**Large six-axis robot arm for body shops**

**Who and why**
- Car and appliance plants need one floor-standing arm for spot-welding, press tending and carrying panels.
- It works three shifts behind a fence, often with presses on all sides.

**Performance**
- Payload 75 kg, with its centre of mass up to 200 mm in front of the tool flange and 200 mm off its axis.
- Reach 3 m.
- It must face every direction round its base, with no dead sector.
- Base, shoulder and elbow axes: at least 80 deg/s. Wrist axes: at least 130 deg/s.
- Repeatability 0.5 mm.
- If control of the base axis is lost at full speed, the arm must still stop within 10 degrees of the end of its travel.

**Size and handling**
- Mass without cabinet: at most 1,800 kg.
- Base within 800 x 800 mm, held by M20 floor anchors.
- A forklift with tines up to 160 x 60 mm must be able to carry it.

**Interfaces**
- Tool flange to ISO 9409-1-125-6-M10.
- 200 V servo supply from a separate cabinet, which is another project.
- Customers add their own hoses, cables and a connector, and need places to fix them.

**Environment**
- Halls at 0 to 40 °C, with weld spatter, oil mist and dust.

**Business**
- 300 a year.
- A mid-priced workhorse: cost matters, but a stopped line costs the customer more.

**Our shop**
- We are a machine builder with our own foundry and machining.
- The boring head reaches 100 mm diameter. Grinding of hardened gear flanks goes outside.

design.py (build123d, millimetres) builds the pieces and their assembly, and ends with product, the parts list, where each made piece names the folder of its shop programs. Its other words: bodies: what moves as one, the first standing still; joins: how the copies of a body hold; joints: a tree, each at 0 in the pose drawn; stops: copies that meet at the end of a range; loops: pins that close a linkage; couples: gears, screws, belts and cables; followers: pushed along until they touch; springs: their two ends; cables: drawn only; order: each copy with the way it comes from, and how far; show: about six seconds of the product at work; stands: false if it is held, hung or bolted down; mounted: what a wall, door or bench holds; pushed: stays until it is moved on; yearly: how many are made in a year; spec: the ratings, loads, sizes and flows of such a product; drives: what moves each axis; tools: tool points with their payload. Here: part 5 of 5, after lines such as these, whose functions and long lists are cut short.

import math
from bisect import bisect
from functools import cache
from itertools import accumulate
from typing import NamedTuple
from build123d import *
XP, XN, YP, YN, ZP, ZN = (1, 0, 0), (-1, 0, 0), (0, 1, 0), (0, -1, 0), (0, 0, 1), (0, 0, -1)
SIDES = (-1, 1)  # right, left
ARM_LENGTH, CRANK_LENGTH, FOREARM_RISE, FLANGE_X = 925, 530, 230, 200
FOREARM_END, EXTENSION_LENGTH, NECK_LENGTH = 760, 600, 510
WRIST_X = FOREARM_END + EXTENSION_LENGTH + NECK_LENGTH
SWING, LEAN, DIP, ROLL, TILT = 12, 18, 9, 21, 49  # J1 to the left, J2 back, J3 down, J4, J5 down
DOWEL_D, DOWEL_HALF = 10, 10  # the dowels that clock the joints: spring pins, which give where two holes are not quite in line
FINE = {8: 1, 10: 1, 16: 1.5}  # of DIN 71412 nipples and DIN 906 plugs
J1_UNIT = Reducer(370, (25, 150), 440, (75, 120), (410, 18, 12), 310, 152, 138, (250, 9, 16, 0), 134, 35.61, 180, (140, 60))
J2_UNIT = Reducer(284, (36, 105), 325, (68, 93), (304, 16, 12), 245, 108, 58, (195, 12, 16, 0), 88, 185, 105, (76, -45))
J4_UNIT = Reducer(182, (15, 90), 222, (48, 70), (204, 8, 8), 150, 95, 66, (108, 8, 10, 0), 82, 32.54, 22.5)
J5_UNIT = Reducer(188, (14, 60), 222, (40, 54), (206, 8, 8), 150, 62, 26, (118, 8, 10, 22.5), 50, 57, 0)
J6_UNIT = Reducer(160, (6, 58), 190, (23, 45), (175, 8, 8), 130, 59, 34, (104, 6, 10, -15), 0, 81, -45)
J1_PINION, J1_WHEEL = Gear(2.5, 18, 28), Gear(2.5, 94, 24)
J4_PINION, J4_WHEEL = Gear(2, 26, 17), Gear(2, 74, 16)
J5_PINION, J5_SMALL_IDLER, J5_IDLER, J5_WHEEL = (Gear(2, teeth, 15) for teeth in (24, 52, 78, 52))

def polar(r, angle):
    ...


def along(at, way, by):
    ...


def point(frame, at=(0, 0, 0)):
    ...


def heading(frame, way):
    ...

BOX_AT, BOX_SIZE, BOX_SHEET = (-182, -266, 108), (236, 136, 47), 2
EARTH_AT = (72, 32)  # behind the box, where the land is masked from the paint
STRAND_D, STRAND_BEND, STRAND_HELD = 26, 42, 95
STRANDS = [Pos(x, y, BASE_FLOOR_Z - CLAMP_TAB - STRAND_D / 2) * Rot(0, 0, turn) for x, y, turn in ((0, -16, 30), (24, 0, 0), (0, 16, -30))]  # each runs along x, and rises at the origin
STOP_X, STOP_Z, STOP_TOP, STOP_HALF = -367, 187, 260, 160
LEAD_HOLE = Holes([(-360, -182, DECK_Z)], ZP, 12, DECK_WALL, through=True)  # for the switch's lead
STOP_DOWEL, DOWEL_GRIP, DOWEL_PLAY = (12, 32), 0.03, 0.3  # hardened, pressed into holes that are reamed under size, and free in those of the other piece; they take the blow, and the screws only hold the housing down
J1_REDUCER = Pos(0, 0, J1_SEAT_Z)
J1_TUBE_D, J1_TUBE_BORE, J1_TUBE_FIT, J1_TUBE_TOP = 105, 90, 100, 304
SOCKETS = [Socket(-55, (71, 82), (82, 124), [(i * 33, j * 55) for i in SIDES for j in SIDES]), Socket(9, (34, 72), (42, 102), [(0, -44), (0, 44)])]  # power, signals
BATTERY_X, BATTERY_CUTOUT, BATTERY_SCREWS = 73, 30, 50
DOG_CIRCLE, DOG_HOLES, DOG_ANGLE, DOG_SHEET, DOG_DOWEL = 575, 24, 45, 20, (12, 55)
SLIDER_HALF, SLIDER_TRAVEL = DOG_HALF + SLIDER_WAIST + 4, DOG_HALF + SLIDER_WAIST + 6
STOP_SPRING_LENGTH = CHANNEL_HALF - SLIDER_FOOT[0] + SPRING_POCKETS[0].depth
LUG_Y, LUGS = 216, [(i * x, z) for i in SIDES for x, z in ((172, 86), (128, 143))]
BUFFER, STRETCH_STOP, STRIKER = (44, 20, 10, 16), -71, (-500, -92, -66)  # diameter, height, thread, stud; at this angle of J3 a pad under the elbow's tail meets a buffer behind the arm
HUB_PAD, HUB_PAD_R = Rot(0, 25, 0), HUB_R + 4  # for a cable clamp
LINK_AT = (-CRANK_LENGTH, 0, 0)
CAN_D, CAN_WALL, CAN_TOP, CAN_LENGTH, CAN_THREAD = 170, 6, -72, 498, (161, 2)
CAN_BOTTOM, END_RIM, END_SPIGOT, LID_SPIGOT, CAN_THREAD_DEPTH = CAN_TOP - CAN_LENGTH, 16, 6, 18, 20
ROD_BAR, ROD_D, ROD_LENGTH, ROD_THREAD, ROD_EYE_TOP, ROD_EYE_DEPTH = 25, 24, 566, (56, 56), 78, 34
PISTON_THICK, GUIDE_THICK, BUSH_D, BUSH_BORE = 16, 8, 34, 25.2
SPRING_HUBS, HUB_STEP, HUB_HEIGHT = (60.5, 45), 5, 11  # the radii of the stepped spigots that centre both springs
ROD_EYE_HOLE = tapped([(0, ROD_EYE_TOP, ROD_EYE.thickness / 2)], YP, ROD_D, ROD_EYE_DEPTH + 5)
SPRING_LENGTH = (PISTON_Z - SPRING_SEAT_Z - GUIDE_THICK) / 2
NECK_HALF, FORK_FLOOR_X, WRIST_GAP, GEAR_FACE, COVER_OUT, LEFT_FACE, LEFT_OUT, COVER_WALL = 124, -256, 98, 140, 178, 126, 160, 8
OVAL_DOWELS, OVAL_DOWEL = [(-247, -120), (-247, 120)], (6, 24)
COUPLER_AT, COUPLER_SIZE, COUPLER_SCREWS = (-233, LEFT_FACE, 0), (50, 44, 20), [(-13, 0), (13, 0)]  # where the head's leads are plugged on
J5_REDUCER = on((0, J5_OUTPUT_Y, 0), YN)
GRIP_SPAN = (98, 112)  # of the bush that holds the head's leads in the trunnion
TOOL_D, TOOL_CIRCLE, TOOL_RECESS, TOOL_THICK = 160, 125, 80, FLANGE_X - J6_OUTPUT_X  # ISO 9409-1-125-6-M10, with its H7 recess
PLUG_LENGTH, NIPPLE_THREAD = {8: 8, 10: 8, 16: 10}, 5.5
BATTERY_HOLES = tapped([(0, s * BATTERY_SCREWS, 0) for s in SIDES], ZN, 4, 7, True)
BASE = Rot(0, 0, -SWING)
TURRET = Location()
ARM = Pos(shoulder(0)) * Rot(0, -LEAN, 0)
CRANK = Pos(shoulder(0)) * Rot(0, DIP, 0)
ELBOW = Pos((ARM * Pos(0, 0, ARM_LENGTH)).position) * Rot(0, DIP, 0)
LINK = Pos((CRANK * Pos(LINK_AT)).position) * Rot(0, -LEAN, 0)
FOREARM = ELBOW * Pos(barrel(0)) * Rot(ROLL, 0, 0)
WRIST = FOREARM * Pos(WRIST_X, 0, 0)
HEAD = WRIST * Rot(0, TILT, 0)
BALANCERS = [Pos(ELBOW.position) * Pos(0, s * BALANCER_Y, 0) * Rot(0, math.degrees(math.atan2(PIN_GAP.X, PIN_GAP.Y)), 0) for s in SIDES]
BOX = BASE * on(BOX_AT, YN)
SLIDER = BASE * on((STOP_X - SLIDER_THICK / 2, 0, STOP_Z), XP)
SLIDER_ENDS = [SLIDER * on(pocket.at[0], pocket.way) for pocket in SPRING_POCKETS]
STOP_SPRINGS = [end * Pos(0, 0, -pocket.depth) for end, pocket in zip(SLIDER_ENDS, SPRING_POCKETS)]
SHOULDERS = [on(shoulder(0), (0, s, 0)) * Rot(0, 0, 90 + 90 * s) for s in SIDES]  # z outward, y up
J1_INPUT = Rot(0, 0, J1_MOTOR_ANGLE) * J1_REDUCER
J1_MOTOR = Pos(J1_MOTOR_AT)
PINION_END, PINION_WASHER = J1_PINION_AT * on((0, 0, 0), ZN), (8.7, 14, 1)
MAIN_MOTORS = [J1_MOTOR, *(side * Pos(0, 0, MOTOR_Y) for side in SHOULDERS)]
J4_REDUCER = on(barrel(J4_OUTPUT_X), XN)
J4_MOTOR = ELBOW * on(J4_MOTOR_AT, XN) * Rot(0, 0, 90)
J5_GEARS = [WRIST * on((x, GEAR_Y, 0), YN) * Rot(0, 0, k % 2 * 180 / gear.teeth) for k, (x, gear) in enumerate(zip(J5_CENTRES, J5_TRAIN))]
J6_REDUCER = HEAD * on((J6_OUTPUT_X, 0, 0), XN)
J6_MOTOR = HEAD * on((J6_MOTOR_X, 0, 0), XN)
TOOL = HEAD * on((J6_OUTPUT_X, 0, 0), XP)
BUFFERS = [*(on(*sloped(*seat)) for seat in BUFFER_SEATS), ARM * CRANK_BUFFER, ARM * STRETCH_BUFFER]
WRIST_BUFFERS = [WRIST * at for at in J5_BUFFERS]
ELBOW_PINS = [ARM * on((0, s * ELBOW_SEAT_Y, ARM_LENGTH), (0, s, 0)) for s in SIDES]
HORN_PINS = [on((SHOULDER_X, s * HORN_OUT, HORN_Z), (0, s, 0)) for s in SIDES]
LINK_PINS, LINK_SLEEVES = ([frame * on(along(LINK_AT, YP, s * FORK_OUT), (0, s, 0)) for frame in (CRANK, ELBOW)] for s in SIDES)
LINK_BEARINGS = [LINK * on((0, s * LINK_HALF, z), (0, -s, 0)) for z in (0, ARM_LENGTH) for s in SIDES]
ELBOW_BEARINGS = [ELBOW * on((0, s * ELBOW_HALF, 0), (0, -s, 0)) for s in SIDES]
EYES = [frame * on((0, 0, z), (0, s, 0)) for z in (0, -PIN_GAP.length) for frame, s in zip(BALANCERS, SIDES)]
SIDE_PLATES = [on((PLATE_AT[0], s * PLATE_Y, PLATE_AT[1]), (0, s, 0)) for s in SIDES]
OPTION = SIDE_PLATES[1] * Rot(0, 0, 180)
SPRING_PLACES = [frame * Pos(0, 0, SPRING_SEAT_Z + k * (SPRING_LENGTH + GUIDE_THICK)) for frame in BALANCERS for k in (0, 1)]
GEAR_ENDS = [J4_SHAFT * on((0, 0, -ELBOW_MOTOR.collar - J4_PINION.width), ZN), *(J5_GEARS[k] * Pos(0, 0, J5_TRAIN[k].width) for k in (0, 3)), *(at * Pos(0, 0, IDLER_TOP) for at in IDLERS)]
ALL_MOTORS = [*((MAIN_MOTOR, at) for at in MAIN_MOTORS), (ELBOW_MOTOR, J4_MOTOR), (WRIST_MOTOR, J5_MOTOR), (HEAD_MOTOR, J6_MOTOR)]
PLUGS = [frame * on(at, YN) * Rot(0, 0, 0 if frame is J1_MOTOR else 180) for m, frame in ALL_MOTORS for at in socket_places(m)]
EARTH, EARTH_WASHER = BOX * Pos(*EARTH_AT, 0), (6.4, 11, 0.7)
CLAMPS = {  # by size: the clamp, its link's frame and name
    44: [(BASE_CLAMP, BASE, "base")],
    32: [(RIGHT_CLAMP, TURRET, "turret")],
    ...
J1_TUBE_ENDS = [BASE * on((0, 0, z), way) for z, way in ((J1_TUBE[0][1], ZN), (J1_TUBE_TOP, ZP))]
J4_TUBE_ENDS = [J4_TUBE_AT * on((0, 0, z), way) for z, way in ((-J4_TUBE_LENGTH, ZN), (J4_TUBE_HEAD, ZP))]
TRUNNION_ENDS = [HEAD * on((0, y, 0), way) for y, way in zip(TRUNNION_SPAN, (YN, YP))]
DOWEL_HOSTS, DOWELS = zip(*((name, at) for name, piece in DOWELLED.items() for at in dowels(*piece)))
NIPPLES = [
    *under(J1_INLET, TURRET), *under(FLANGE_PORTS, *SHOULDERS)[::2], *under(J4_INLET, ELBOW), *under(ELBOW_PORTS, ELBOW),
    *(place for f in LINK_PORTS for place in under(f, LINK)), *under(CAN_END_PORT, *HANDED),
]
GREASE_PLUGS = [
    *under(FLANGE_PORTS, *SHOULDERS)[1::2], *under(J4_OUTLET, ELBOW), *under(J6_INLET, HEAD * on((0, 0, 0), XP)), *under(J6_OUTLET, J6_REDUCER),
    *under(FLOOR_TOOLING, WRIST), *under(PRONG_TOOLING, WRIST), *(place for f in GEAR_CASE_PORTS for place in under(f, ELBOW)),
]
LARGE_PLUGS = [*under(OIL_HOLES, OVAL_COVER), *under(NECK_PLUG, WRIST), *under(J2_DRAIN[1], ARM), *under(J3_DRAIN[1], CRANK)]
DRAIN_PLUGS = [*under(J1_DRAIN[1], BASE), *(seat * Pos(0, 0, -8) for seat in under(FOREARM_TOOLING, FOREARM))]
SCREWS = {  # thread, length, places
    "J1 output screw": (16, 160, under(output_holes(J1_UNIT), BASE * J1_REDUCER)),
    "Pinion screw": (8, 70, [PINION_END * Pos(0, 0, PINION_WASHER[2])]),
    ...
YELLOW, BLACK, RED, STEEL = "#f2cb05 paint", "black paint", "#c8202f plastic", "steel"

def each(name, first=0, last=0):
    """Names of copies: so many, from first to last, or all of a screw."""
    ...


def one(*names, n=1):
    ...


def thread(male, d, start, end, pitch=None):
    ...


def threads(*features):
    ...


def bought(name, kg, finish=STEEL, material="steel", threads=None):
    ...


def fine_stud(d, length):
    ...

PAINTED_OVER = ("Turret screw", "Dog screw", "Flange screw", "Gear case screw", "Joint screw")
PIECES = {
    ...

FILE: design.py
    **{f"{name} plug": bought(f"screw plug DIN 906 M{d} x {FINE[d]}", d**3 / 250000, "blackened steel", threads=fine_stud(d, PLUG_LENGTH[d])) for name, d in (("Grease", 8), ("Oil", 10), ("Drain", 16))},
    "Power socket": bought("modular panel connector, size 32, 400 V, IP65 with its flange gasket, keyed: 9 contacts of 70 A, 9 of 20 A, 12 of 10 A and earth", 0.8, "dark grey paint", "aluminium", threads(SOCKETS[0].holes)),
    "Signal socket": bought("panel connector, 72 poles, 50 V 5 A, IP65 with its flange gasket, keyed", 0.3, "dark grey paint", "aluminium", threads(SOCKETS[1].holes)),
    "Battery case": bought("sealed battery case with its flange gasket, four D cells, 6 V, and a 1 A fuse", 0.75, "black plastic", "plastic", threads(BATTERY_HOLES)),
    "Zone switch": bought("inductive safety switch 24 V, two channels, range 5 mm, flanged case", 0.12, "black plastic", "plastic"),
    "Main plug": bought("keyed elbow plug, size 26, 250 V 46 A", 0.13, "dark grey paint", "aluminium"),
    "Main coder plug": bought("keyed elbow plug, size 22, 50 V 2 A", 0.09, "dark grey paint", "aluminium"),
    "Wrist plug": bought("keyed elbow plug, size 14, 250 V 20 A", 0.05, "dark grey paint", "aluminium"),
    "Wrist coder plug": bought("keyed elbow plug, size 10, 50 V 2 A", 0.03, "dark grey paint", "aluminium"),
    "Head coupler": bought("keyed twin coupler with its plugs, 250 V 20 A and 50 V 2 A", 0.06, "black plastic", "plastic"),
    "Table dowel": bought("slotted spring pin ISO 8752 10 x 40", 0.015, material="spring steel"),
    "Dowel": bought(f"slotted spring pin ISO 8752 {DOWEL_D} x {2 * DOWEL_HALF}", 0.007, material="spring steel"),
    "Cover dowel": bought("slotted spring pin ISO 8752 {} x {}".format(*OVAL_DOWEL), 0.003, material="spring steel"),
    "Dog dowel": bought("hardened dowel pin ISO 8734 {} x {}".format(*DOG_DOWEL), 0.048, YELLOW),
    "Stop dowel": bought("hardened dowel pin ISO 8734 {} x {}".format(*STOP_DOWEL), 0.028),
    "Rod nut": {"bought": f"ISO4032 M{ROD_D}"},
    "Rod lock nut": {"bought": f"ISO4035 M{ROD_D}"},
    **{name: {"bought": f"ISO4762 M{d}x{length}", "finish": YELLOW if name in PAINTED_OVER else "blackened steel"} for name, (d, length, _) in SCREWS.items()},
}
PIECES["Balancer rod"]["threads"] = [thread(True, ROD_D, (0, 0, 0), (0, 0, ROD_THREAD[0])), thread(True, ROD_D, (0, 0, ROD_LENGTH), (0, 0, ROD_LENGTH - ROD_THREAD[1]))]
PIECES["Spring plate"]["threads"] = [thread(False, ROD_D, (0, 0, -HUB_HEIGHT), (0, 0, PISTON_THICK))]
PIECES["Rod eye"]["threads"] = threads(ROD_EYE_HOLE)
PIECES["Balancer can"]["threads"] = [thread(False, CAN_THREAD[0], (0, 0, CAN_TOP), (0, 0, CAN_TOP - CAN_THREAD_DEPTH), CAN_THREAD[1])]
PIECES["Can lid"]["threads"] = [thread(True, CAN_THREAD[0], (0, 0, CAN_TOP - LID_SPIGOT), (0, 0, CAN_TOP - 4), CAN_THREAD[1])]

HANDS, LINK_END = ("right", "left"), ("Link pin", "Link shim", "Link sleeve", "Sleeve screw")
BODIES = {
    "base": one("Base"),
    "J1 stop": [*one("Stop slider"), *each("Crush tube", 2)],
    "turret": [
        *one("J1 reducer case", "J1 table", "Dog", "Dog washer", "Table dowel", "Turret", "J1 tube seal", "Side plate", "Option plate", "Option cover"), *each("Dog dowel", 2), *each("Dog screw"), *each("Option screw"), *each("Table screw"), *each("Turret screw"),
        *(c for name in ("Motor seal", "Main motor", "Main brake", "Main coder", "Main cap", "Main plug", "Main coder plug", "Buffer") for c in each(name, 3)), *each("Main motor screw"), *each("Cap screw", 12),
        *(c for name in ("Motor flange", "Shoulder reducer case", "Shoulder O-ring", "Pocket bracket", "Pocket shelf", "Fork pocket", "Horn pin") for c in each(name, 2)),
        *one("J1 O-ring", "Table O-ring", "Cable clamp 32", "Cable clamp 26", "Cable clamp 22"), "Clamp screw-2", *each("Large clamp screw", 2), *each("Horn screw"), *each("Grease nipple", 3), *each("Grease plug", 2),
        *each("Plate screw", 8), *each("Flange screw"), *each("Pocket gusset", 4), *each("Pocket screw"), *(c for name in ("Eye bearing inner", "Pin washer", "Eye screw") for c in each(name, 3, 4)),
    ],
    "J1 input": [*one("J1 reducer input", "J1 wheel", "J1 wheel bearing outer"), *each("J1 wheel screw")],
    "J1 rotor": one("Main rotor", "J1 pinion", "Pinion washer", "Pinion screw"),
    "J2 rotor": ["Main rotor-2", "Shoulder reducer input-1"],
    "J3 rotor": ["Main rotor-3", "Shoulder reducer input-2"],
    "lower arm": [
        *one("Lower arm", "J2 reducer carrier", "Crank stub", "Hub bearing inner", "Stub circlip"), *one("Cable clamp 26", "Dowel", "Port O-ring", n=2), "Clamp screw-3", *each("Buffer", 4, 5), "Oil plug-5", *each("Arm screw"), *each("Stub screw"), *each("Elbow pin screw"),
        *(c for name in ("Elbow shim", "Elbow pin", "Elbow bearing cone", "Eye bearing inner", "Pin washer", "Eye screw") for c in each(name, 2)),
    ],
    "crank": [
        *one("Crank", "J3 reducer carrier", "J3 carrier O-ring", "J3 rim O-ring", "Hub bearing outer", "Hub seal", "Right weight", "Left weight", *LINK_END), "Port O-ring-3", "Oil plug-6", *each("Dowel", 3, 7),
        *each("Crank screw"), *each("Weight screw"), *each("Link bearing cone", 2), *each("Link pin screw", 4),
    ],
    "link": ["Link-1", *each("Link bearing cup", 4), *each("Grease nipple", 7, 8)],
    "elbow": [
        *one("Elbow housing", "Tail bracket", "J4 reducer case", "J4 gear case", "J4 cable tube", "J4 motor", "J4 brake", "J4 coder", "Elbow cap", "Wrist plug", "Wrist coder plug"), *each("Elbow bearing cup", 2), *each("End cap", 2),
        *one("Forearm bearing cup", "Nose bearing cup", "Forearm seal", "J4 wheel bearing inner", "J4 O-ring", "Gear case O-ring", "Wrist motor O-ring"), *each("J4 grommet", 2), *each("Grease nipple", 4, 6), "Grease plug-3", *each("Grease plug", 14, 15), "Cable clamp 26-3", "Clamp screw-4",
        *one(*LINK_END, n=2), *each("Link bearing cone", 3, 4), *each("Link pin screw", 5, 8), *each("Tail screw"), *each("J4 case screw"), *each("Gear case screw"), *each("Cap screw", 13, 16), *each("Wrist motor screw", 4),
    ],
    "J4 input": [*one("J4 reducer input", "J4 wheel", "J4 wheel bearing outer"), *each("J4 wheel screw")],
    "J4 rotor": one("J4 rotor", "J4 pinion", "Gear washer", "Gear screw"),
    "forearm": [
        *one("Forearm", "J4 reducer carrier", "Forearm bearing cone", "Nose bearing cone", "Forearm shim", "Seal ring", "J4 tube seal", "Extension", "Wrist body", "Oval cover", "Left cover", "Neck plate", "Head coupler"),
        *one("J5 motor", "J5 brake", "J5 coder", "J5 reducer case", "Wrist bearing outer", "Oval gasket", "Left gasket", "J4 carrier O-ring", "J5 O-ring", "Cable clamp 16", "Small clamp screw"),
        *(c for name in ("J4 output screw", "Joint screw", "J5 case screw", "Oval cover screw", "Left cover screw", "Idler screw", "Coupler screw", "Bar screw") for c in each(name)),
        *(c for name in ("Forearm plate", "Idler pin", "Idler bearing inner", "Cover dowel", "J5 buffer") for c in each(name, 2)), *one("Wrist motor O-ring", "Cable clamp 22", "Wrist plug", "Wrist coder plug", n=2),
        *each("Plate screw", 9, 18), *each("Oil plug", 4), *each("Wrist motor screw", 5, 8), *each("Gear washer", 4, 5), "Large clamp screw-3", *each("Joint washer", 16), *each("Dowel", 8, 10), *each("Grease plug", 6, 13), *each("Drain plug", 2, 5),
    ],
    "J5 rotor": [*one("J5 rotor", "J5 pinion"), *one("Gear washer", "Gear screw", n=2)],
    **{name: [f"{name}-1", *one("Idler bearing outer", "Idler circlip", n=n)] for n, name in enumerate(("J5 small idler", "J5 idler"), 1)},
    "J5 input": [*one("J5 reducer input", "J5 wheel"), *one("Gear washer", "Gear screw", n=3)],
    "head": [
        *one("Head", "Hood", "Hood gasket", "J5 reducer carrier", "J5 rim O-ring", "Wrist bearing inner", "Wrist circlip", "Head trunnion", "Cable grip", "J6 adaptor", "J6 motor", "J6 brake", "J6 coder", "J6 reducer case", "J6 O-ring", "Head motor O-ring"),
        *each("J5 grommet", 2), "Grease plug-4", "Dowel-11", *one("Wrist plug", "Wrist coder plug", n=3), *(c for name in ("J5 output screw", "Head motor screw", "J6 case screw", "Hood screw") for c in each(name)),
    ],
    "J6 rotor": one("J6 rotor", "J6 reducer input"),
    "flange": [*one("Tool flange", "J6 reducer carrier"), "Grease plug-5", "Dowel-12", *each("Tool flange screw")],
    **{f"{hand} can": [*one("Balancer can", "Can lid", "Can end", "Rod bush", "Can eye", "Eye bearing outer", n=n), f"Grease nipple-{n + 8}", *(c for size in ("Outer", "Inner") for c in each(f"{size} spring", 2 * n - 1, 2 * n))] for n, hand in enumerate(HANDS, 1)},
    **{f"{hand} rod": [*one("Balancer rod", "Rod eye", "Spring plate", "Guide band", "Rod nut", "Rod lock nut", n=n), f"Eye bearing outer-{n + 2}"] for n, hand in enumerate(HANDS, 1)},
    **{f"{hand} guide": one("Spring guide", n=n) for n, hand in enumerate(HANDS, 1)},
}

PRESSED = [
    ("J1 cable tube-1", "Base-1"), ("Table dowel-1", "J1 table-1"), ("J1 tube seal-1", "Turret-1"), ("Motor seal-1", "Turret-1"), ("Motor seal-2", "Motor flange-1"), ("Motor seal-3", "Motor flange-2"),
    one("Hub bearing outer", "Crank"), one("Hub seal", "Crank"), one("Hub bearing inner", "Crank stub"), *((pin, f"{host}-1") for name, host in (("Dog dowel", "Dog"), ("Stop dowel", "Base")) for pin in each(name, 2)),
    one("J4 cable tube", "J4 gear case"), one("J4 tube seal", "Forearm"), one("Wrist bearing inner", "Head trunnion"), one("Head trunnion", "Head"),
    *(one(name, "Elbow housing") for name in ("Forearm bearing cup", "Nose bearing cup", "Forearm seal")), *(one(name, "Forearm") for name in ("Forearm bearing cone", "Nose bearing cone", "Seal ring")),
    *(one(f"{axis} wheel bearing outer", f"{axis} wheel") for axis in ("J1", "J4")), *zip(each("Idler bearing outer", 2), one("J5 small idler", "J5 idler")),
    *((pin, "Wrist body-1") for name in ("Idler pin", "Cover dowel") for pin in each(name, 2)), *zip(each("Dowel", len(DOWELS)), one(*DOWEL_HOSTS)), *((cap, "Elbow housing-1") for cap in each("End cap", 2)),
    *((cup, "Link-1") for cup in each("Link bearing cup", 4)), *((cup, "Elbow housing-1") for cup in each("Elbow bearing cup", 2)), *((pin, "Turret-1") for pin in each("Horn pin", 2)),
    *zip(each("Link bearing cone", 4), sorted(2 * each("Link pin", 2))), *zip(each("Elbow bearing cone", 2), each("Elbow pin", 2)),
    *zip(each("Rod bush", 2), each("Can end", 2)), *zip(each("Eye bearing outer", 4), [*each("Can eye", 2), *each("Rod eye", 2)]),
]
SEATED = [
    *zip(each("Shoulder O-ring", 2), each("Shoulder reducer case", 2)), *(one(f"{axis} O-ring", f"{axis} reducer case") for axis in ("J1", "J4", "J5", "J6")),
    *(one(f"{axis} {kind} O-ring", f"{axis} reducer carrier") for kind, axes in (("carrier", ("J1", "J3", "J4")), ("rim", ("J1", "J3", "J5"))) for axis in axes),
    *((c, f"{tube}-1") for axis, tube in (("J1", "J1 cable tube"), ("J4", "J4 cable tube"), ("J5", "Head trunnion")) for c in each(f"{axis} grommet", 2)),
    one("Lead grommet", "Base"), one("Cable grip", "Head trunnion"), *zip(each("Port O-ring", 3), one(*(f"{axis} reducer carrier" for axis in ("J1", "J2", "J3")))),
]
PLUGGED = [pair for size, motors in (("Main", each("Main motor", 3)), ("Wrist", one("J4 motor", "J5 motor", "J6 motor"))) for kind in ("plug", "coder plug") for pair in zip(each(f"{size} {kind}", 3), motors)]
WELDED = [  # a can's lid is screwed in against the springs, and then welded shut, with the rod drawn right out to keep its guide band from the heat
    *(tuple(one(a, b, n=n)) for n in (1, 2) for a, b in (("Can end", "Balancer can"), ("Can lid", "Balancer can"), ("Can eye", "Can lid"), ("Pocket shelf", "Pocket bracket"), ("Fork pocket", "Pocket shelf"))),
    *((f"Pocket gusset-{n}", f"{name}-{(n + 1) // 2}") for n in range(1, 5) for name in ("Pocket shelf", "Pocket bracket")),
    *((c, f"{host}-1") for name, host in (("Box end", "Connector box"), ("Crush tube", "Stop slider")) for c in each(name, 2)),  # the tubes by a TIG bead at each side
]


def hinge(name, fixed, moves, frame, axis, travel=None, **more):
    return {"name": name, "type": "hinge", "on": fixed, "moves": moves, "at": point(frame), "axis": heading(frame, axis), **({"range": travel} if travel else {}), **more}


def from_pose(low, high, pose):
    return [low - pose, high - pose]


# J1 has one full turn, which ends both ways with the dog at the rear. The dog can be set on any of the table's holes, which shifts that turn to suit the cell
J1_RANGE = from_pose(-180 - DOG_ANGLE, 180 - DOG_ANGLE, SWING)
J2_RANGE, J3_RANGE, J4_RANGE, J5_RANGE, J6_RANGE = from_pose(-68, 75, -LEAN), from_pose(-70, 65, DIP + LEAN), from_pose(-300, 300, ROLL), from_pose(-125, 125, TILT), [-360, 360]
STROKE = [-16, 191]
# J3 is counted from the lower arm. J2 and J3 reach their ends only together: the controller keeps forearm and crank within their own limits
JOINTS = [
    hinge("J1", "base", "turret", TURRET, ZP, J1_RANGE),
    hinge("J2", "turret", "lower arm", ARM, YP, J2_RANGE, after={"J3": 13}),
    hinge("J3", "lower arm", "elbow", ELBOW, YP, J3_RANGE, after={"J2": 60}),
    hinge("crank", "turret", "crank", CRANK, YP),
    hinge("link", "crank", "link", LINK, YP),
    hinge("J4", "elbow", "forearm", FOREARM, XP, J4_RANGE),
    hinge("J5", "forearm", "head", HEAD, YP, J5_RANGE),
    hinge("J6", "head", "flange", TOOL, ZP, J6_RANGE),
    {**hinge("J1 stop", "base", "J1 stop", SLIDER, XP, [-SLIDER_TRAVEL, SLIDER_TRAVEL]), "type": "slide"},
    hinge("J1 input", "turret", "J1 input", J1_INPUT, ZP),
    hinge("J1 rotor", "turret", "J1 rotor", J1_MOTOR, ZP),
    hinge("J2 rotor", "turret", "J2 rotor", ARM, YP),
    hinge("J3 rotor", "turret", "J3 rotor", CRANK, YP),
    hinge("J4 input", "elbow", "J4 input", FOREARM, XP),
    hinge("J4 rotor", "elbow", "J4 rotor", J4_MOTOR, ZN),
    *(hinge(name, "forearm", name, gear, ZN) for name, gear in zip(("J5 rotor", "J5 small idler", "J5 idler", "J5 input"), J5_GEARS)),
    hinge("J6 rotor", "head", "J6 rotor", TOOL, ZP),
    *(joint for hand, frame in zip(HANDS, BALANCERS) for joint in (
        hinge(f"{hand} can", "lower arm", f"{hand} can", frame, YP),
        {**hinge(f"{hand} rod", f"{hand} can", f"{hand} rod", frame, ZN, STROKE), "type": "slide"},
        {**hinge(f"{hand} guide", f"{hand} can", f"{hand} guide", frame, ZN, [s / 2 for s in STROKE]), "type": "slide"},
    )),
]


def geared(follows, drive, ratio, *between, unit=False):
    return {"follows": follows, "drive": drive, "ratio": ratio, "between": list(between), **({"unit": True} if unit else {})}


COUPLES = [
    geared("J1 input", "J1", -J1_UNIT.ratio, "J1 reducer input-1", "J1 reducer carrier-1", unit=True),
    geared("J1 rotor", "J1 input", -J1_WHEEL.teeth / J1_PINION.teeth, "J1 pinion-1", "J1 wheel-1"),
    geared("J2 rotor", "J2", J2_UNIT.ratio, "Shoulder reducer input-1", "J2 reducer carrier-1", unit=True),
    geared("J3 rotor", "crank", J2_UNIT.ratio, "Shoulder reducer input-2", "J3 reducer carrier-1", unit=True),
    geared("J4 input", "J4", J4_UNIT.ratio, "J4 reducer input-1", "J4 reducer carrier-1", unit=True),
    geared("J4 rotor", "J4 input", -J4_WHEEL.teeth / J4_PINION.teeth, "J4 pinion-1", "J4 wheel-1"),
    geared("J5 input", "J5", J5_UNIT.ratio, "J5 reducer input-1", "J5 reducer carrier-1", unit=True),
    geared("J5 idler", "J5 input", -J5_WHEEL.teeth / J5_IDLER.teeth, "J5 idler-1", "J5 wheel-1"),
    geared("J5 small idler", "J5 idler", -J5_IDLER.teeth / J5_SMALL_IDLER.teeth, "J5 small idler-1", "J5 idler-1"),
    geared("J5 rotor", "J5 small idler", -J5_SMALL_IDLER.teeth / J5_PINION.teeth, "J5 pinion-1", "J5 small idler-1"),
    geared("J6 rotor", "J6", J6_UNIT.ratio, "J6 reducer input-1", "J6 reducer carrier-1", unit=True),
    # The guide floats between two equal springs, and so goes half the rod's way
    *(geared(f"{hand} guide", f"{hand} rod", 0.5, f"Spring guide-{n}", f"Spring plate-{n}") for n, hand in enumerate(HANDS, 1)),
]


def drive(joint, motor, n, rated, peak, speed):
    return {"joint": joint, "by": one(f"{motor} motor", f"{motor} rotor", n=n), "rated": rated, "peak": peak, "speed": speed, "brake": True}


# Torques: the motor's, times the ratio, times 0.8, or the reducer's rating if that is less.
# The J3 motor turns the crank, which the link keeps parallel to the forearm
DRIVES = [
    drive("J1", "Main", 1, 3136, 7840, 90), drive("J2", "Main", 2, 3136, 7840, 90), {**drive("J3", "Main", 3, 3136, 7840, 90), "with": "J2"},
    drive("J4", "J4", 1, 445, 1225, 190), drive("J5", "J5", 1, 494, 1400, 145), drive("J6", "J6", 1, 207, 600, 210),
]


def put(names, frame=TURRET, way=ZP, travel=0):
    return {"put": list(names), **({"from": heading(frame, way), "travel": travel} if travel else {})}


def group(name, steps, frame, way, travel):
    return [{"group": name, "steps": steps}, put([f"@{name}"], frame, way, travel)]


def driven(name, first=0, last=0):
    """The step that puts in screws which stand side by side."""
    names, (_, length, places) = each(name, first, last), SCREWS[name]
    return put(names, places[first - 1 if last else 0], ZP, length + 5)


def pinned(name):
    """The steps that press a piece's dowels in."""
    return [put([f"Dowel-{n}"], at, ZP, 15) for n, (host, at) in enumerate(zip(DOWEL_HOSTS, DOWELS), 1) if host == name]


def fitted(name, places, *numbers):
    """The steps for nipples, plugs, buffers or grommets, each of which goes straight into its hole."""
    return [put([f"{name}-{n}"], places[n - 1], ZP, 20) for n in numbers]


def clamped(size, n, screw, k):
    clamp, frame, _ = CLAMPS[size][n - 1]
    return [put([f"Cable clamp {size}-{n}"], frame * clamp.place, ZP, 10), driven(screw, k, k)]


def reducer(axis, frame, travel):
    """The steps that put a reducer's O-rings on, and bring it in along the z of frame."""
    unit, way = {"J1": (J1_UNIT, ZP), "J4": (J4_UNIT, ZN), "J5": (J5_UNIT, ZN), "J6": (J6_UNIT, ZP)}[axis]
    steps = [put(one(*(f"{axis} reducer {part}" for part in ("case", "carrier", "input")))), put(one(f"{axis} O-ring"), frame, way, 50)]
    faced = {"J1": ("J1 carrier", "J1 rim", "Port"), "J4": ("J4 carrier",), "J5": ("J5 rim",), "J6": ()}[axis]
    return group(f"{axis} reducer", steps + [put(one(f"{name} O-ring"), frame, ZN, 10) for name in faced], frame, ZP if travel > 0 else ZN, abs(travel))


def tucked(name, frame, axis, numbers, washer=None):
    """The steps for screws that come in from the side, toward an axis, before they are driven."""
    (_, length, places), line, steps = SCREWS[name], Axis(frame.position, heading(frame, axis)), []
    for n in numbers:
        off = places[n - 1].position - line.position
        outward = (off - line.direction * off.dot(line.direction)).normalized()
        path = [[round(v * (length + 2), 3) for v in heading(places[n - 1], ZP)], [round(v * 300, 3) for v in outward]]
        steps += [{"put": [f"{piece}-{n}"], "path": path} for piece in (washer, name) if piece]
    return steps


def moved(names, frame, *moves):
    return {"put": list(names), "path": [[round(b - a, 3) for a, b in zip(point(frame), point(frame, move))] for move in moves]}


def motor(prefix, n=1):
    return one(*(f"{prefix} {part}" for part in ("motor", "rotor", "brake", "coder")), n=n)


def rings(prefix, n=1, parts=("outer", "inner")):
    return one(*(f"{prefix} {part}" for part in parts), n=n)


def capped(n):
    return [put([f"Main cap-{n}"], MAIN_MOTORS[n - 1], ZP, 50), driven("Cap screw", 4 * n - 3, 4 * n)]


def plugs(size, n):
    return one(f"{size} plug", f"{size} coder plug", n=n)


def gear_end(n):
    return [put([f"Gear washer-{n}"], GEAR_ENDS[n - 1], ZP, 10), driven("Gear screw", n, n) if n < 4 else driven("Idler screw", n - 3, n - 3)]


def idler_steps(n, name):
    return group(name, [put(one(name)), put(rings("Idler bearing", n), WRIST, YN, 20), put(one("Idler circlip", n=n), WRIST, YN, 10)], WRIST, YN, 25)

def shoulder_steps(n, carrier):
    side, faced = SHOULDERS[n - 1], [f"Port O-ring-{n + 1}", *(one("J3 carrier O-ring", "J3 rim O-ring") if n == 2 else [])]
    return [
        *group(f"{HANDS[n - 1]} reducer", [put([*one("Shoulder reducer case", "Shoulder reducer input", n=n), carrier]), put([f"Shoulder O-ring-{n}"], side, ZP, 40), put(faced, side, ZN, 10)], side, ZP, 160),
        *([driven("Crank screw")] if n == 2 else []),
        *group(f"{HANDS[n - 1]} flange", [put([f"Motor flange-{n}"]), put([f"Motor seal-{n + 1}"], side, ZP, 25)], side, ZP, 60),
        driven("Flange screw", 16 * n - 15, 16 * n), *fitted("Grease nipple", NIPPLES, n + 1), *fitted("Grease plug", GREASE_PLUGS, n),
        *group(f"J{n + 1} motor", [put(motor("Main", n + 1)), *capped(n + 1)], side, ZP, 70),
        driven("Main motor screw", 4 * n + 1, 4 * n + 4),
        put(plugs("Main", n + 1), side, YN, 25),
    ]


def balancer_steps(n):
    """A press holds the springs down while the rod's eye is screwed on, and the balancer is hung with the arm upright"""
    frame, hand, eye = BALANCERS[n - 1], HANDS[n - 1], EYES[n - 1]
    lower, upper = (one("Outer spring", "Inner spring", n=k) for k in (2 * n - 1, 2 * n))
    return [
        *group(f"{hand} balancer", [
            put(one("Balancer can", n=n)), put(one("Can end", n=n), frame, ZN, 20), put(one("Rod bush", n=n), frame, ZN, 60), *fitted("Grease nipple", NIPPLES, n + 8),
            put(lower, frame, ZP, CAN_LENGTH), put(one("Spring guide", n=n), frame, ZP, CAN_LENGTH), put(upper, frame, ZP, CAN_LENGTH),
            *group(f"{hand} rod", [put(one("Balancer rod", n=n)), put(one("Spring plate", n=n), frame, ZP, 50), put(one("Rod nut", n=n), frame, ZP, 30), {"put": one("Guide band", n=n), "in_place": "wound"}], frame, ZP, ROD_LENGTH + 40),
            put(one("Rod lock nut", n=n), frame, ZN, 60),
            *group(f"{hand} rod eye", [put(one("Rod eye", n=n)), put(rings("Eye bearing", n + 2), eye, ZP, 40)], frame, ZN, 50),
            *group(f"{hand} lid", [put(one("Can lid", n=n)), put(one("Can eye", n=n), frame, ZP, 10), put(rings("Eye bearing", n), eye, ZP, 40)], frame, ZP, 40),
        ], eye, ZP, 60),
        put([f"Pin washer-{n}", f"Pin washer-{n + 2}"], eye, ZP, 10), put([f"Eye screw-{n}", f"Eye screw-{n + 2}"], eye, ZP, 30),
    ]


def pocket_steps(n):
    side = SHOULDERS[n - 1]
    steps = [put(one("Pocket bracket", n=n)), put(one("Pocket shelf", n=n), side, ZP, 10), put(each("Pocket gusset", 2 * n - 1, 2 * n), side, YN, 10), put(one("Fork pocket", n=n), side, YP, 10)]
    return [*group(f"{HANDS[n - 1]} pocket", steps, side, ZP, 450), *(moved([f"Pocket screw-{4 * n - 3 + k}"], side, (0, 0, 150), (math.copysign(900, u), 0, 0)) for k, (u, _) in enumerate(LUGS))]


def elbow_pin_steps(n):
    at = ELBOW_PINS[n - 1]
    return [put(one("Elbow shim", n=n), at, ZP, 10), put(one("Elbow pin", n=n), at, ZP, 110), driven("Elbow pin screw", 6 * n - 5, 6 * n)]


def link_pin_steps(n):
    right, left = LINK_PINS[n - 1], LINK_SLEEVES[n - 1]
    sleeve_steps = [put(one("Link sleeve", n=n)), put(one("Link shim", n=n), left, ZN, 70)]
    return [put(one("Link pin", n=n), right, ZP, 230), driven("Link pin screw", 4 * n - 3, 4 * n), *group(f"sleeve {n}", sleeve_steps, left, ZP, 100), driven("Sleeve screw", n, n)]


TAPERED = ("cup", "cone")
HEAD_STEPS = [
    put(one("Head")), *pinned("Head"), *group("adaptor", [put(one("J6 adaptor")), put(one("Head motor O-ring"), HEAD, XN, 10), *fitted("Grease plug", GREASE_PLUGS, 4)], HEAD, XP, 40),
    put(motor("J6"), HEAD, XN, 220), driven("Head motor screw"), put(plugs("Wrist", 3), J6_MOTOR, YN, 25),
    *reducer("J6", J6_REDUCER, -60), driven("J6 case screw"), *fitted("Grease plug", GREASE_PLUGS, 5), *group("tool flange", [put(one("Tool flange")), *pinned("Tool flange")], HEAD, XP, 15), driven("Tool flange screw"),
    put(one("Hood gasket"), HEAD, XN, 110), put(one("Hood"), HEAD, XN, 110), driven("Hood screw"),
]
WRIST_STEPS = [
    put(one("Wrist body")), *pinned("Wrist body"), put(each("Grease plug", 6, 9), WRIST, XP, 15), put(each("Grease plug", 10, 13), WRIST, YP, 15),
    put(["Wrist motor O-ring-2"], WRIST, YP, 300), put(motor("J5"), WRIST, YP, 300), driven("Wrist motor screw", 5, 8), moved(plugs("Wrist", 2), WRIST, (-12, 0, 0), (0, -45, 0), (-150, 0, 0)),
    put([*each("Idler pin", 2), *each("Cover dowel", 2)], WRIST, YN, 30), *fitted("J5 buffer", WRIST_BUFFERS, 1, 2), *group("head", HEAD_STEPS, WRIST, XP, 330),
    *group("trunnion", [put(one("Head trunnion")), put(one("Cable grip"), WRIST, YP, 35), *fitted("J5 grommet", TRUNNION_ENDS, 1, 2)], WRIST, YP, 60), put(rings("Wrist bearing"), WRIST, YP, 30), put(one("Wrist circlip"), WRIST, YP, 15),
    *reducer("J5", WRIST * J5_REDUCER, 80), driven("J5 case screw"), driven("J5 output screw"),
    put(one("J5 pinion", "J5 wheel"), WRIST, YN, 25), *idler_steps(1, "J5 small idler"), *idler_steps(2, "J5 idler"), *(step for n in (2, 3, 4, 5) for step in gear_end(n)),
    put(one("Oval gasket"), WRIST, YN, 40), put(one("Oval cover"), WRIST, YN, 40), driven("Oval cover screw"), put(one("Neck plate"), WRIST, YN, 10), driven("Plate screw", 9, 10), put(each("Oil plug", 4), WRIST, YN, 15),
    *clamped(16, 1, "Small clamp screw", 1), put(one("Head coupler"), WRIST, YP, 10), driven("Coupler screw"), put(one("Left gasket"), WRIST, YP, 30), put(one("Left cover"), WRIST, YP, 30), driven("Left cover screw"),
]
ELBOW_STEPS = [
    put(one("Elbow housing")), *(step for n, at in enumerate(ELBOW_BEARINGS, 1) for step in (put(one("End cap", n=n), at, ZN, 50), put(rings("Elbow bearing", n, TAPERED), at, ZN, 30))),
    *fitted("Grease nipple", NIPPLES, 5, 6), *fitted("Grease plug", GREASE_PLUGS, 3), put(["Cable clamp 26-3"], ELBOW, ZP, 420), moved(["Clamp screw-4"], ELBOW, (0, -50, 0), (0, 0, 420)),
    put(rings("Forearm bearing", 1, TAPERED), FOREARM, XP, 60), put(one("Forearm seal"), FOREARM, XP, 20),
    *group("forearm", [put(one("Forearm")), put(one("Seal ring"), FOREARM, XN, 150), put(one("J4 tube seal"), FOREARM, XN, 15), *fitted("Drain plug", DRAIN_PLUGS, 2, 3, 4, 5), *pinned("Forearm")], FOREARM, XP, 160),
    put(rings("Nose bearing", 1, TAPERED), FOREARM, XN, 130), put(one("Forearm shim"), FOREARM, XN, 100), *reducer("J4", ELBOW * J4_REDUCER, 150), driven("J4 case screw"), driven("J4 output screw"),
]
SLIDER_STEPS = [put(one("Stop slider")), *(put(one(name, n=n), end, ZP, travel) for name, travel in (("Crush tube", 10), ("Stop spring", 90)) for n, end in enumerate(SLIDER_ENDS, 1))]
STUB_STEPS = [put(one("Crank stub")), put(one("Hub bearing inner"), ARM, YP, 40), put(one("Stub circlip"), ARM, YP, 15)]
UNDER_CORNERS = (3, 15)  # the turret's screws under the corners of its chest
ORDER = [
    put(one("Base")), *pinned("Base"), put(each("Eye bolt", 4), BASE, ZP, 35), *fitted("Drain plug", DRAIN_PLUGS, 1), driven("Drum screw"), put(one("J1 cable tube"), BASE, ZP, 200), *fitted("J1 grommet", J1_TUBE_ENDS, 1, 2), put(one("Lead grommet"), BASE, ZP, 15),
    *clamped(44, 1, "Clamp screw", 1), *(step for n in (4, 5, 6) for step in clamped(26, n, "Clamp screw", n + 1)), put(one("Floor plate"), BASE, ZN, 15), driven("Floor screw"),
    put(each("Box standoff", 4), BOX, ZP, 15), put(one("Box gasket"), BOX, ZP, 50), put(one("Earth washer"), BOX, ZP, 10), put(one("Earth lug"), BOX, ZP, 10), driven("Earth screw"),
    *group("connectors", [put(one("Connector box")), put(each("Box end", 2), BOX, ZN, 50), put(one("Power socket", "Signal socket", "Battery case"), BOX, ZP, 20), driven("Socket screw")], BOX, ZP, 50), driven("Box screw"),
    *reducer("J1", J1_REDUCER, 250), driven("J1 output screw"), *group("J1 wheel", [put(one("J1 wheel")), put(rings("J1 wheel bearing"), BASE, ZP, 20)], BASE, ZP, 80), driven("J1 wheel screw"),
    *group("table", [put(one("J1 table")), *group("dog", [put(one("Dog")), put(each("Dog dowel", 2), TURRET, ZP, 25)], TURRET, ZN, 40), put(one("Dog washer"), TURRET, ZP, 10), driven("Dog screw"), put(one("Table dowel"), TURRET, ZP, 30)], TURRET, ZP, 130), driven("Table screw"), put(one("Table O-ring"), TURRET, ZP, 50),
    put(each("Stop dowel", 2), BASE, ZP, 20), *group("stop", [put(one("Stop housing")), *group("slider", SLIDER_STEPS, BASE, ZN, 70)], BASE, ZP, 70), driven("Stop screw"), put(one("Zone switch"), BASE, ZP, 15), driven("Switch screw"),
    *group("turret", [put(one("Turret")), put(one("J1 tube seal"), TURRET, ZN, 40), put(one("Motor seal"), TURRET, ZP, 30)], TURRET, ZP, 60),
    put([c for n, c in enumerate(each("Turret screw"), 1) if n not in UNDER_CORNERS], TURRET, ZP, 130), *tucked("Turret screw", TURRET, ZP, UNDER_CORNERS), *fitted("Buffer", BUFFERS, 1, 2), moved(["Buffer-3"], TURRET, (0, 0, BUFFER[3] + 2), (0, 60, 0)),
    *(step for n, plate in enumerate(("Side plate", "Option plate"), 1) for step in (put([f"Horn pin-{n}"], HORN_PINS[n - 1], ZP, 65), driven("Horn screw", n, n), put(one(plate), SIDE_PLATES[n - 1], ZP, 10), driven("Plate screw", 4 * n - 3, 4 * n))),
    put(one("Option cover"), OPTION, ZP, 10), driven("Option screw"),
    *fitted("Grease nipple", NIPPLES, 1), *(moved(one(name), TURRET, (0, 60, 0), (-300, 0, 0)) for name in ("Cable clamp 32", "Large clamp screw")), *clamped(22, 1, "Large clamp screw", 2), *clamped(26, 1, "Clamp screw", 2),
    *group("J1 motor", [put(motor("Main")), put(one("J1 pinion"), TURRET, ZN, 60), put(one("Pinion washer"), PINION_END, ZP, 10), driven("Pinion screw"), *capped(1)], TURRET, ZP, 130), driven("Main motor screw", 4), put(plugs("Main", 1), J1_MOTOR, YN, 25),
    *group("arm", [put(one("Lower arm")), *pinned("Lower arm"), *fitted("Oil plug", LARGE_PLUGS, 5), *fitted("Buffer", BUFFERS, 4, 5)], ARM, ZP, 450),
    *clamped(26, 2, "Clamp screw", 3), *shoulder_steps(1, "J2 reducer carrier-1"), driven("Arm screw"),
    *group("crank", [put(one("Crank")), *pinned("Crank"), *fitted("Oil plug", LARGE_PLUGS, 6), put(one("Hub bearing outer"), CRANK, YN, 45), put(one("Hub seal"), CRANK, YN, 20)], CRANK, XN, 500),
    *group("stub", STUB_STEPS, ARM, YP, 320), driven("Stub screw"), *shoulder_steps(2, "J3 reducer carrier-1"),
    *group("elbow", ELBOW_STEPS, ARM, ZP, 250), *(step for n in (1, 2) for step in elbow_pin_steps(n)),
    *group("link", [put(one("Link")), *(put(rings("Link bearing", n, TAPERED), LINK_BEARINGS[n - 1], ZN, 25) for n in (1, 2, 3, 4)), *fitted("Grease nipple", NIPPLES, 7, 8)], CRANK, (-5, 0, 3), 350),
    *(step for n in (1, 2) for step in link_pin_steps(n)),
    put(one("Right weight"), CRANK, YN, 20), driven("Weight screw", 3), put(one("Left weight"), CRANK, YP, 20), driven("Weight screw", 4, 6), put(one("Tail bracket"), ELBOW, YN, 10), driven("Tail screw"),
    *group("J4 wheel", [put(one("J4 wheel")), put(rings("J4 wheel bearing"), ELBOW, XN, 15)], ELBOW, XN, 15), driven("J4 wheel screw"), put(one("Gear case O-ring"), ELBOW, XN, 100), put(one("J4 gear case"), ELBOW, XN, 100), driven("Gear case screw"),
    *fitted("Grease nipple", NIPPLES, 4), *fitted("Grease plug", GREASE_PLUGS, 14, 15), *group("J4 tube", [put(one("J4 cable tube")), *fitted("J4 grommet", J4_TUBE_ENDS, 1, 2)], ELBOW, XN, 225), put(one("Wrist motor O-ring"), ELBOW, XN, 15),
    *group("J4 motor", [put(motor("J4")), put(one("J4 pinion"), J4_MOTOR, ZN, 25), *gear_end(1), put(one("Elbow cap"), J4_MOTOR, ZP, 50), driven("Cap screw", 13, 16)], J4_MOTOR, ZP, 60), driven("Wrist motor screw", 4), put(plugs("Wrist", 1), J4_MOTOR, YN, 25),
    *group("extension", [put(one("Extension")), *pinned("Extension")], FOREARM, XP, 20), *tucked("Joint screw", FOREARM, XP, range(1, 9), "Joint washer"),
    *group("wrist", WRIST_STEPS, FOREARM, XP, 20), *tucked("Joint screw", FOREARM, XP, range(9, 17), "Joint washer"),
    *clamped(22, 2, "Large clamp screw", 3), put(each("Forearm plate", 2), FOREARM, YP, 10), driven("Plate screw", 11, 18), driven("Bar screw"),
    *(step for n in (1, 2) for step in (*balancer_steps(n), *pocket_steps(n))),
]


def stations(body, frame, *rows):
    return [[body, point(frame, at), heading(frame, way)] for at, way in rows]


def gripped(size, n, way):
    """The station in a clamp's loop."""
    clamp, frame, body = CLAMPS[size][n - 1]
    return stations(body, frame, (point(clamp.place, clamp.loop), way))


def laid(middle, aside, offset):
    """The stations of a cable that lies at offset from the middle of its bundle. aside: the first way of the offset, at the start."""
    u, before, run = Vector(aside), Vector(middle[0][2]), []
    for body, at, way in middle:
        w = Vector(way)
        u, before = u - (before + w) * (u.dot(w) / (1 + before.dot(w))), w
        run.append([body, [round(v, 3) for v in Vector(at) + u * offset[0] + w.cross(u) * offset[1]], way])
    return run


BASE_BUNDLE = [*gripped(44, 1, YP), *stations("base", BASE, ((-335, -42, 92), (0, 0.55, -1)))]
STRAND_RUNS = [  # under the base's floor to their clamps, and round into the tube; each has the cables of one main motor and one wrist motor
    [*stations("base", BASE, ((-268, y, at.position.Z), (1, swing, 0))), *stations("base", BASE * at, ((-STRAND_HELD, 0, 0), XP), ((-STRAND_BEND, 0, 0), XP), ((0, 0, STRAND_BEND), ZP))]
    for at, y, swing in zip(STRANDS, (-36, -4, 28), (-0.2, 0.1, 0.5))
]
TUBE_BUNDLE = stations("turret", TURRET, ((0, 0, J1_TUBE_TOP + 10), ZP))  # the twist of J1 spreads from the tube's foot to the turret's clamps
RIGHT_BUNDLE = [*stations("turret", TURRET, ((4, -78, 420), (-0.3, -1, 0.9)), ((-36, -146, 500), (-0.45, -0.5, 1))), *gripped(32, 1, ZP)]
LEFT_BUNDLE = [
    *stations("turret", TURRET, ((80, 45, 520), ZP), ((20, 72, 618), (-1, 0.5, 0.1)), ((-55, 118, 596), (-0.7, 0.7, -0.1)), ((-92, 185, 606), (0, 1, 0.25))), *gripped(22, 1, XP),
    *stations("turret", TURRET, ((95, 345, 770), (0.5, 0.6, 0.6))),
]
ARM_BUNDLE = [  # the loop behind the shoulder pays out as the arm leans forward
    *stations("turret", TURRET, ((45, -70, 520), (0, -0.3, 1))), *gripped(26, 1, ZP), *stations("turret", TURRET, ((-90, -104, 758), (-1, 0.15, -0.4)), ((-205, -88, 828), (0, 0.1, 1)), ((-97, -74, 900), (1, 0.1, -0.4))), *gripped(26, 2, heading(HUB_PAD, ZP)),
    *stations("lower arm", ARM, ((-122, -52, 165), (0.35, 0, 1)), ((-68, -62, 262), (1, 0, 0.9)), ((50, -40, 430), ZP), ((60, 0, 750), ZP)), *stations("elbow", ELBOW, ((-20, 30, 10), (-1, 0.3, 0.1)), ((-107, 60, 10), (-1, 0.35, 0))), *gripped(26, 3, XN),
]
FOREARM_BUNDLE = [  # round the J4 motor and through its tube; the twist spreads from the elbow's clamp to the forearm's
    *stations("elbow", ELBOW, ((-280, 82, 100), (-0.5, 0, 1)), ((-325, 62, 205), (-0.1, -0.6, 1)), ((-255, 0, FOREARM_RISE), XP), ((-10, 0, FOREARM_RISE), XP)),
    *gripped(22, 2, XP), *stations("forearm", FOREARM, ((FOREARM_END + 15, -25, 5), (1, 0.25, 0)), ((WRIST_X - NECK_LENGTH - 60, 0, 0), XP)),
]
COUPLER_ENDS = [((COUPLER_AT[0] + s * COUPLER_SIZE[0] / 2, LEFT_FACE + COUPLER_SIZE[2] / 2, 12), XP) for s in SIDES]
NECK_BUNDLE = stations("forearm", WRIST, ((-470, 25, 35), (1, 0.3, 0.3)), ((-400, 95, 52), (0.25, 1, 0)), ((-335, 141, 48), (1, 0, -0.3)), COUPLER_ENDS[0])
HEAD_BUNDLE = [  # from the coupler, in a loop that winds and unwinds with J5, to the grip in the trunnion
    *stations("forearm", WRIST, COUPLER_ENDS[1]), *gripped(16, 1, XP),
    *stations("forearm", WRIST, ((0, 141, -48), XP), ((50, 141, 1), ZP), ((0, 141, 50), XN), ((-42, 142, 48), (-1, 0, -0.15)), ((-68, 143, 18), ZN), ((-33, 143, -7), (1, 0, 0.2))),
    *stations("head", HEAD, ((0, GRIP_SPAN[1], 0), YN), ((0, GRIP_SPAN[0], 0), YN), ((0, 64, 32), ZP), ((-40, 22, 68), (-1, -0.4, 0))),
]


def motor_cables(axis, signal):
    """The power and brake cable of an axis, or that of its pulse coder. Those of J6 are in two lengths."""
    plug, s, wrist, lengths = ALL_MOTORS[axis][0].sockets[signal], SIDES[signal], axis > 2, []
    x, z = BOX_AT[0] + SOCKETS[signal].x + 16 * (axis % 2) - 8, BOX_AT[2] + 20 * (axis // 2) - 20
    run = stations("base", BASE, ((x, BOX_AT[1] - BOX_SIZE[2] + 12, z), YP), ((x - 8 * signal, -222, z), (-0.2, 1, 0.1)))
    in_bundle = polar(18.3, 120 * axis + (65.5 if wrist else 114.5)) if signal else polar(13.8, 90 + 120 * axis) if wrist else polar(8.7, 150 + 120 * axis)
    in_strand = (-3.3, 8.2 * SIDES[not wrist]) if signal else (-7.6 if wrist else 4.6, 0)
    run += laid(BASE_BUNDLE, heading(BASE, XN), in_bundle) + laid(STRAND_RUNS[(axis + 2) % 3], ZN, in_strand) + laid(TUBE_BUNDLE, heading(BASE, XP), in_bundle)
    if axis < 2:
        run += laid(RIGHT_BUNDLE, Vector(0, 0.9, 1).normalized(), (0, 9.5 * SIDES[axis]) if signal else (7.6 * SIDES[axis], 0))
    if axis == 0:
        run += stations("turret", TURRET, *((((-60, -176, 662), ZP), ((-81, -182, 684), XN)) if signal else (((-52, -166, 680), ZP), ((-98, -177, 728), XN))))
    if axis == 1:
        run += stations("turret", TURRET, ((-62 + 7 * s, -160, 715), ZP), ((-30 + 7 * s, -232, 780), (0.6, -0.8, 0.25)), ((90 + 7 * s, -320, 810), (0.8, -0.6, 0.15)))
    if axis == 2:
        run += laid(LEFT_BUNDLE, YP, (7.5 if signal else -3.5, 0))
    if wrist:
        run += laid(ARM_BUNDLE, XP, polar(9.3, 120 * axis + 60) if signal else polar(5.2, 120 * axis))
    if axis == 3:
        run += stations("elbow", ELBOW, ((-345, 84, 70 - 7 * s), (-1, 0, 0.6)))
    if axis > 3:
        run += laid(FOREARM_BUNDLE, YP, (0, 6.7 * SIDES[axis - 4]) if signal else (4.6 * SIDES[axis - 4], 0))
    if axis == 4:
        run += stations("forearm", WRIST, ((-475, -15, 12 * s), XP))
    if axis == 5:
        offset = (4.5 if signal else -3.5, 0)
        lengths, run = [run + laid(NECK_BUNDLE, heading(WRIST, (-0.3, 0, 1)), offset)], laid(HEAD_BUNDLE, heading(WRIST, ZP), offset)
    body = ("turret", "turret", "turret", "elbow", "forearm", "head")[axis]
    run += stations(body, PLUGS[2 * axis + signal], ((0, 1.3 * plug, 1.35 * plug), YN))
    return [{"d": 7 if signal else 9 if wrist else 15, "finish": "black rubber", "through": length} for length in (*lengths, run)]


# The controller stands in a cabinet of its own, with the fuses and breakers, and its two leads end at the base's sockets. The robot works behind a fence.
# Power socket: 200 V three-phase from one amplifier an axis; J1 to J3 take 19 A (peak 46 A) in 4 x 4 mm2 on its 70 A contacts, J4 to J6 up to 7 A (peak 20 A) in 4 x 1 mm2 on those of 20 A.
#   The fourth core earths the motor's frame, and a lead of 6 mm2 the base. A pair in each of the six cables brings 90 V, 0.5 A from the brake output, over the 10 A contacts, to the motor's brake.
# Signal socket: 5 V, 0.3 A and the serial line to each of the six pulse coders, which also report their motor's temperature;
#   6 V from the battery case, which keeps their counts; 24 V, 20 mA to the zone switch, and its two lines to a safety input, which open when J1 overruns either end and the slider uncovers it.
# The stop buttons on cabinet and pendant, and that input, open the amplifiers' contactor and the brake output, so that all six brakes close.
SWITCH_LEAD = [
    ((BOX_AT[0] + SOCKETS[1].x, BOX_AT[1] - BOX_SIZE[2] + 12, BOX_AT[2] + 31), YP), ((-190, -228, 139), (-0.6, 1, 0)), ((-300, -195, 120), (-1, 0.2, 0)),
    *((along(LEAD_HOLE.at[0], ZP, z), ZP) for z in (-30, 45)), *(((STOP_X - 12, y, STOP_TOP + 18), YP) for y in (-130, -22)),
]
CABLES = [
    *(cable for axis in range(6) for signal in (0, 1) for cable in motor_cables(axis, signal)),
    {"d": 5, "finish": "black rubber", "through": stations("base", BASE, *SWITCH_LEAD)},
    {"d": 4, "finish": "black rubber", "through": stations("base", BOX, ((BATTERY_X, 0, BOX_SIZE[2] - 8), ZN), ((40, -15, 12), (-1, -0.4, 0)), ((SOCKETS[1].x, -30, BOX_SIZE[2] - 12), ZP))},
    {"d": 5, "finish": "green plastic", "through": stations("base", BOX, ((SOCKETS[0].x, 31, BOX_SIZE[2] - 12), ZN), ((-25, 40, 10), XP), ((EARTH_AT[0] - 21, EARTH_AT[1], EARTH_WASHER[2] + 3.5), XP))},
]

product = {
    "name": "Six-axis parallel-link robot, 3 m reach, 75 kg",
    "yearly": 300,
    "pieces": PIECES,
    "bodies": BODIES,
    "joins": [[*pair, how] for how, pairs in (("press", PRESSED + SEATED + PLUGGED), ("weld", WELDED)) for pair in pairs],
    "joints": JOINTS,
    "loops": [
        {"between": ["link", "elbow"], "at": point(ELBOW, LINK_AT), "axis": list(YP)},
        *({"between": [f"{hand} rod", "turret"], "at": point(eye), "axis": list(YP)} for hand, eye in zip(HANDS, EYES[2:])),
    ],
    "couples": COUPLES,
    "followers": [{"joint": "J1 stop", "between": one("Stop slider", "Dog"), "pushed": True}],
    "stops": [{"joint": "J1 stop", "at": s * SLIDER_TRAVEL, "between": [tube, "Stop housing-1"]} for s, tube in zip(SIDES, each("Crush tube", 2))],
    "springs": [
        {"copy": f"{size} spring-{k + 1}", "from": [f"{HANDS[k // 2]} {ends[0]}", point(place, (0, 0, step))], "to": [f"{HANDS[k // 2]} {ends[1]}", point(place, (0, 0, SPRING_LENGTH - step))]}
        for size, step in (("Outer", 0), ("Inner", HUB_STEP)) for k, (place, ends) in enumerate(zip(SPRING_PLACES, 2 * [("can", "guide"), ("guide", "rod")]))
    ] + [{"copy": f"Stop spring-{n}", "from": ["J1 stop", point(at)], "to": ["base", point(at, (0, 0, STOP_SPRING_LENGTH))]} for n, at in enumerate(STOP_SPRINGS, 1)],
    "drives": DRIVES,
    "tools": [{"on": "Tool flange-1", "at": point(HEAD, (FLANGE_X, 0, 0)), "payload_kg": 75}],
    "cables": CABLES,
    "order": ORDER,
    "show": [
        {"move": {"J1": -40, "J2": 55, "J3": -35, "J4": -ROLL, "J5": 12}, "seconds": 1.5},
        {"move": {"J2": 65, "J3": -33, "J5": 0, "J6": 90}, "seconds": 0.7},
        {"move": {"J1": 20, "J2": 10, "J3": -30, "J4": 70, "J5": -40}, "seconds": 1.3},
        {"move": {"J1": 70, "J2": 45, "J3": -45, "J4": 159, "J5": -120, "J6": -180}, "seconds": 1.3},
        {"move": {"J1": 0, "J2": 0, "J3": 0, "J4": 0, "J5": 0, "J6": 0}, "seconds": 1.5},
    ],
    "stands": False,
    "mounted": ["Base-1"],
    "spec": {"grams": 1600000, "volts": 200, "mates": [["Tool flange-1", f"PCD {TOOL_CIRCLE}"]]},
}
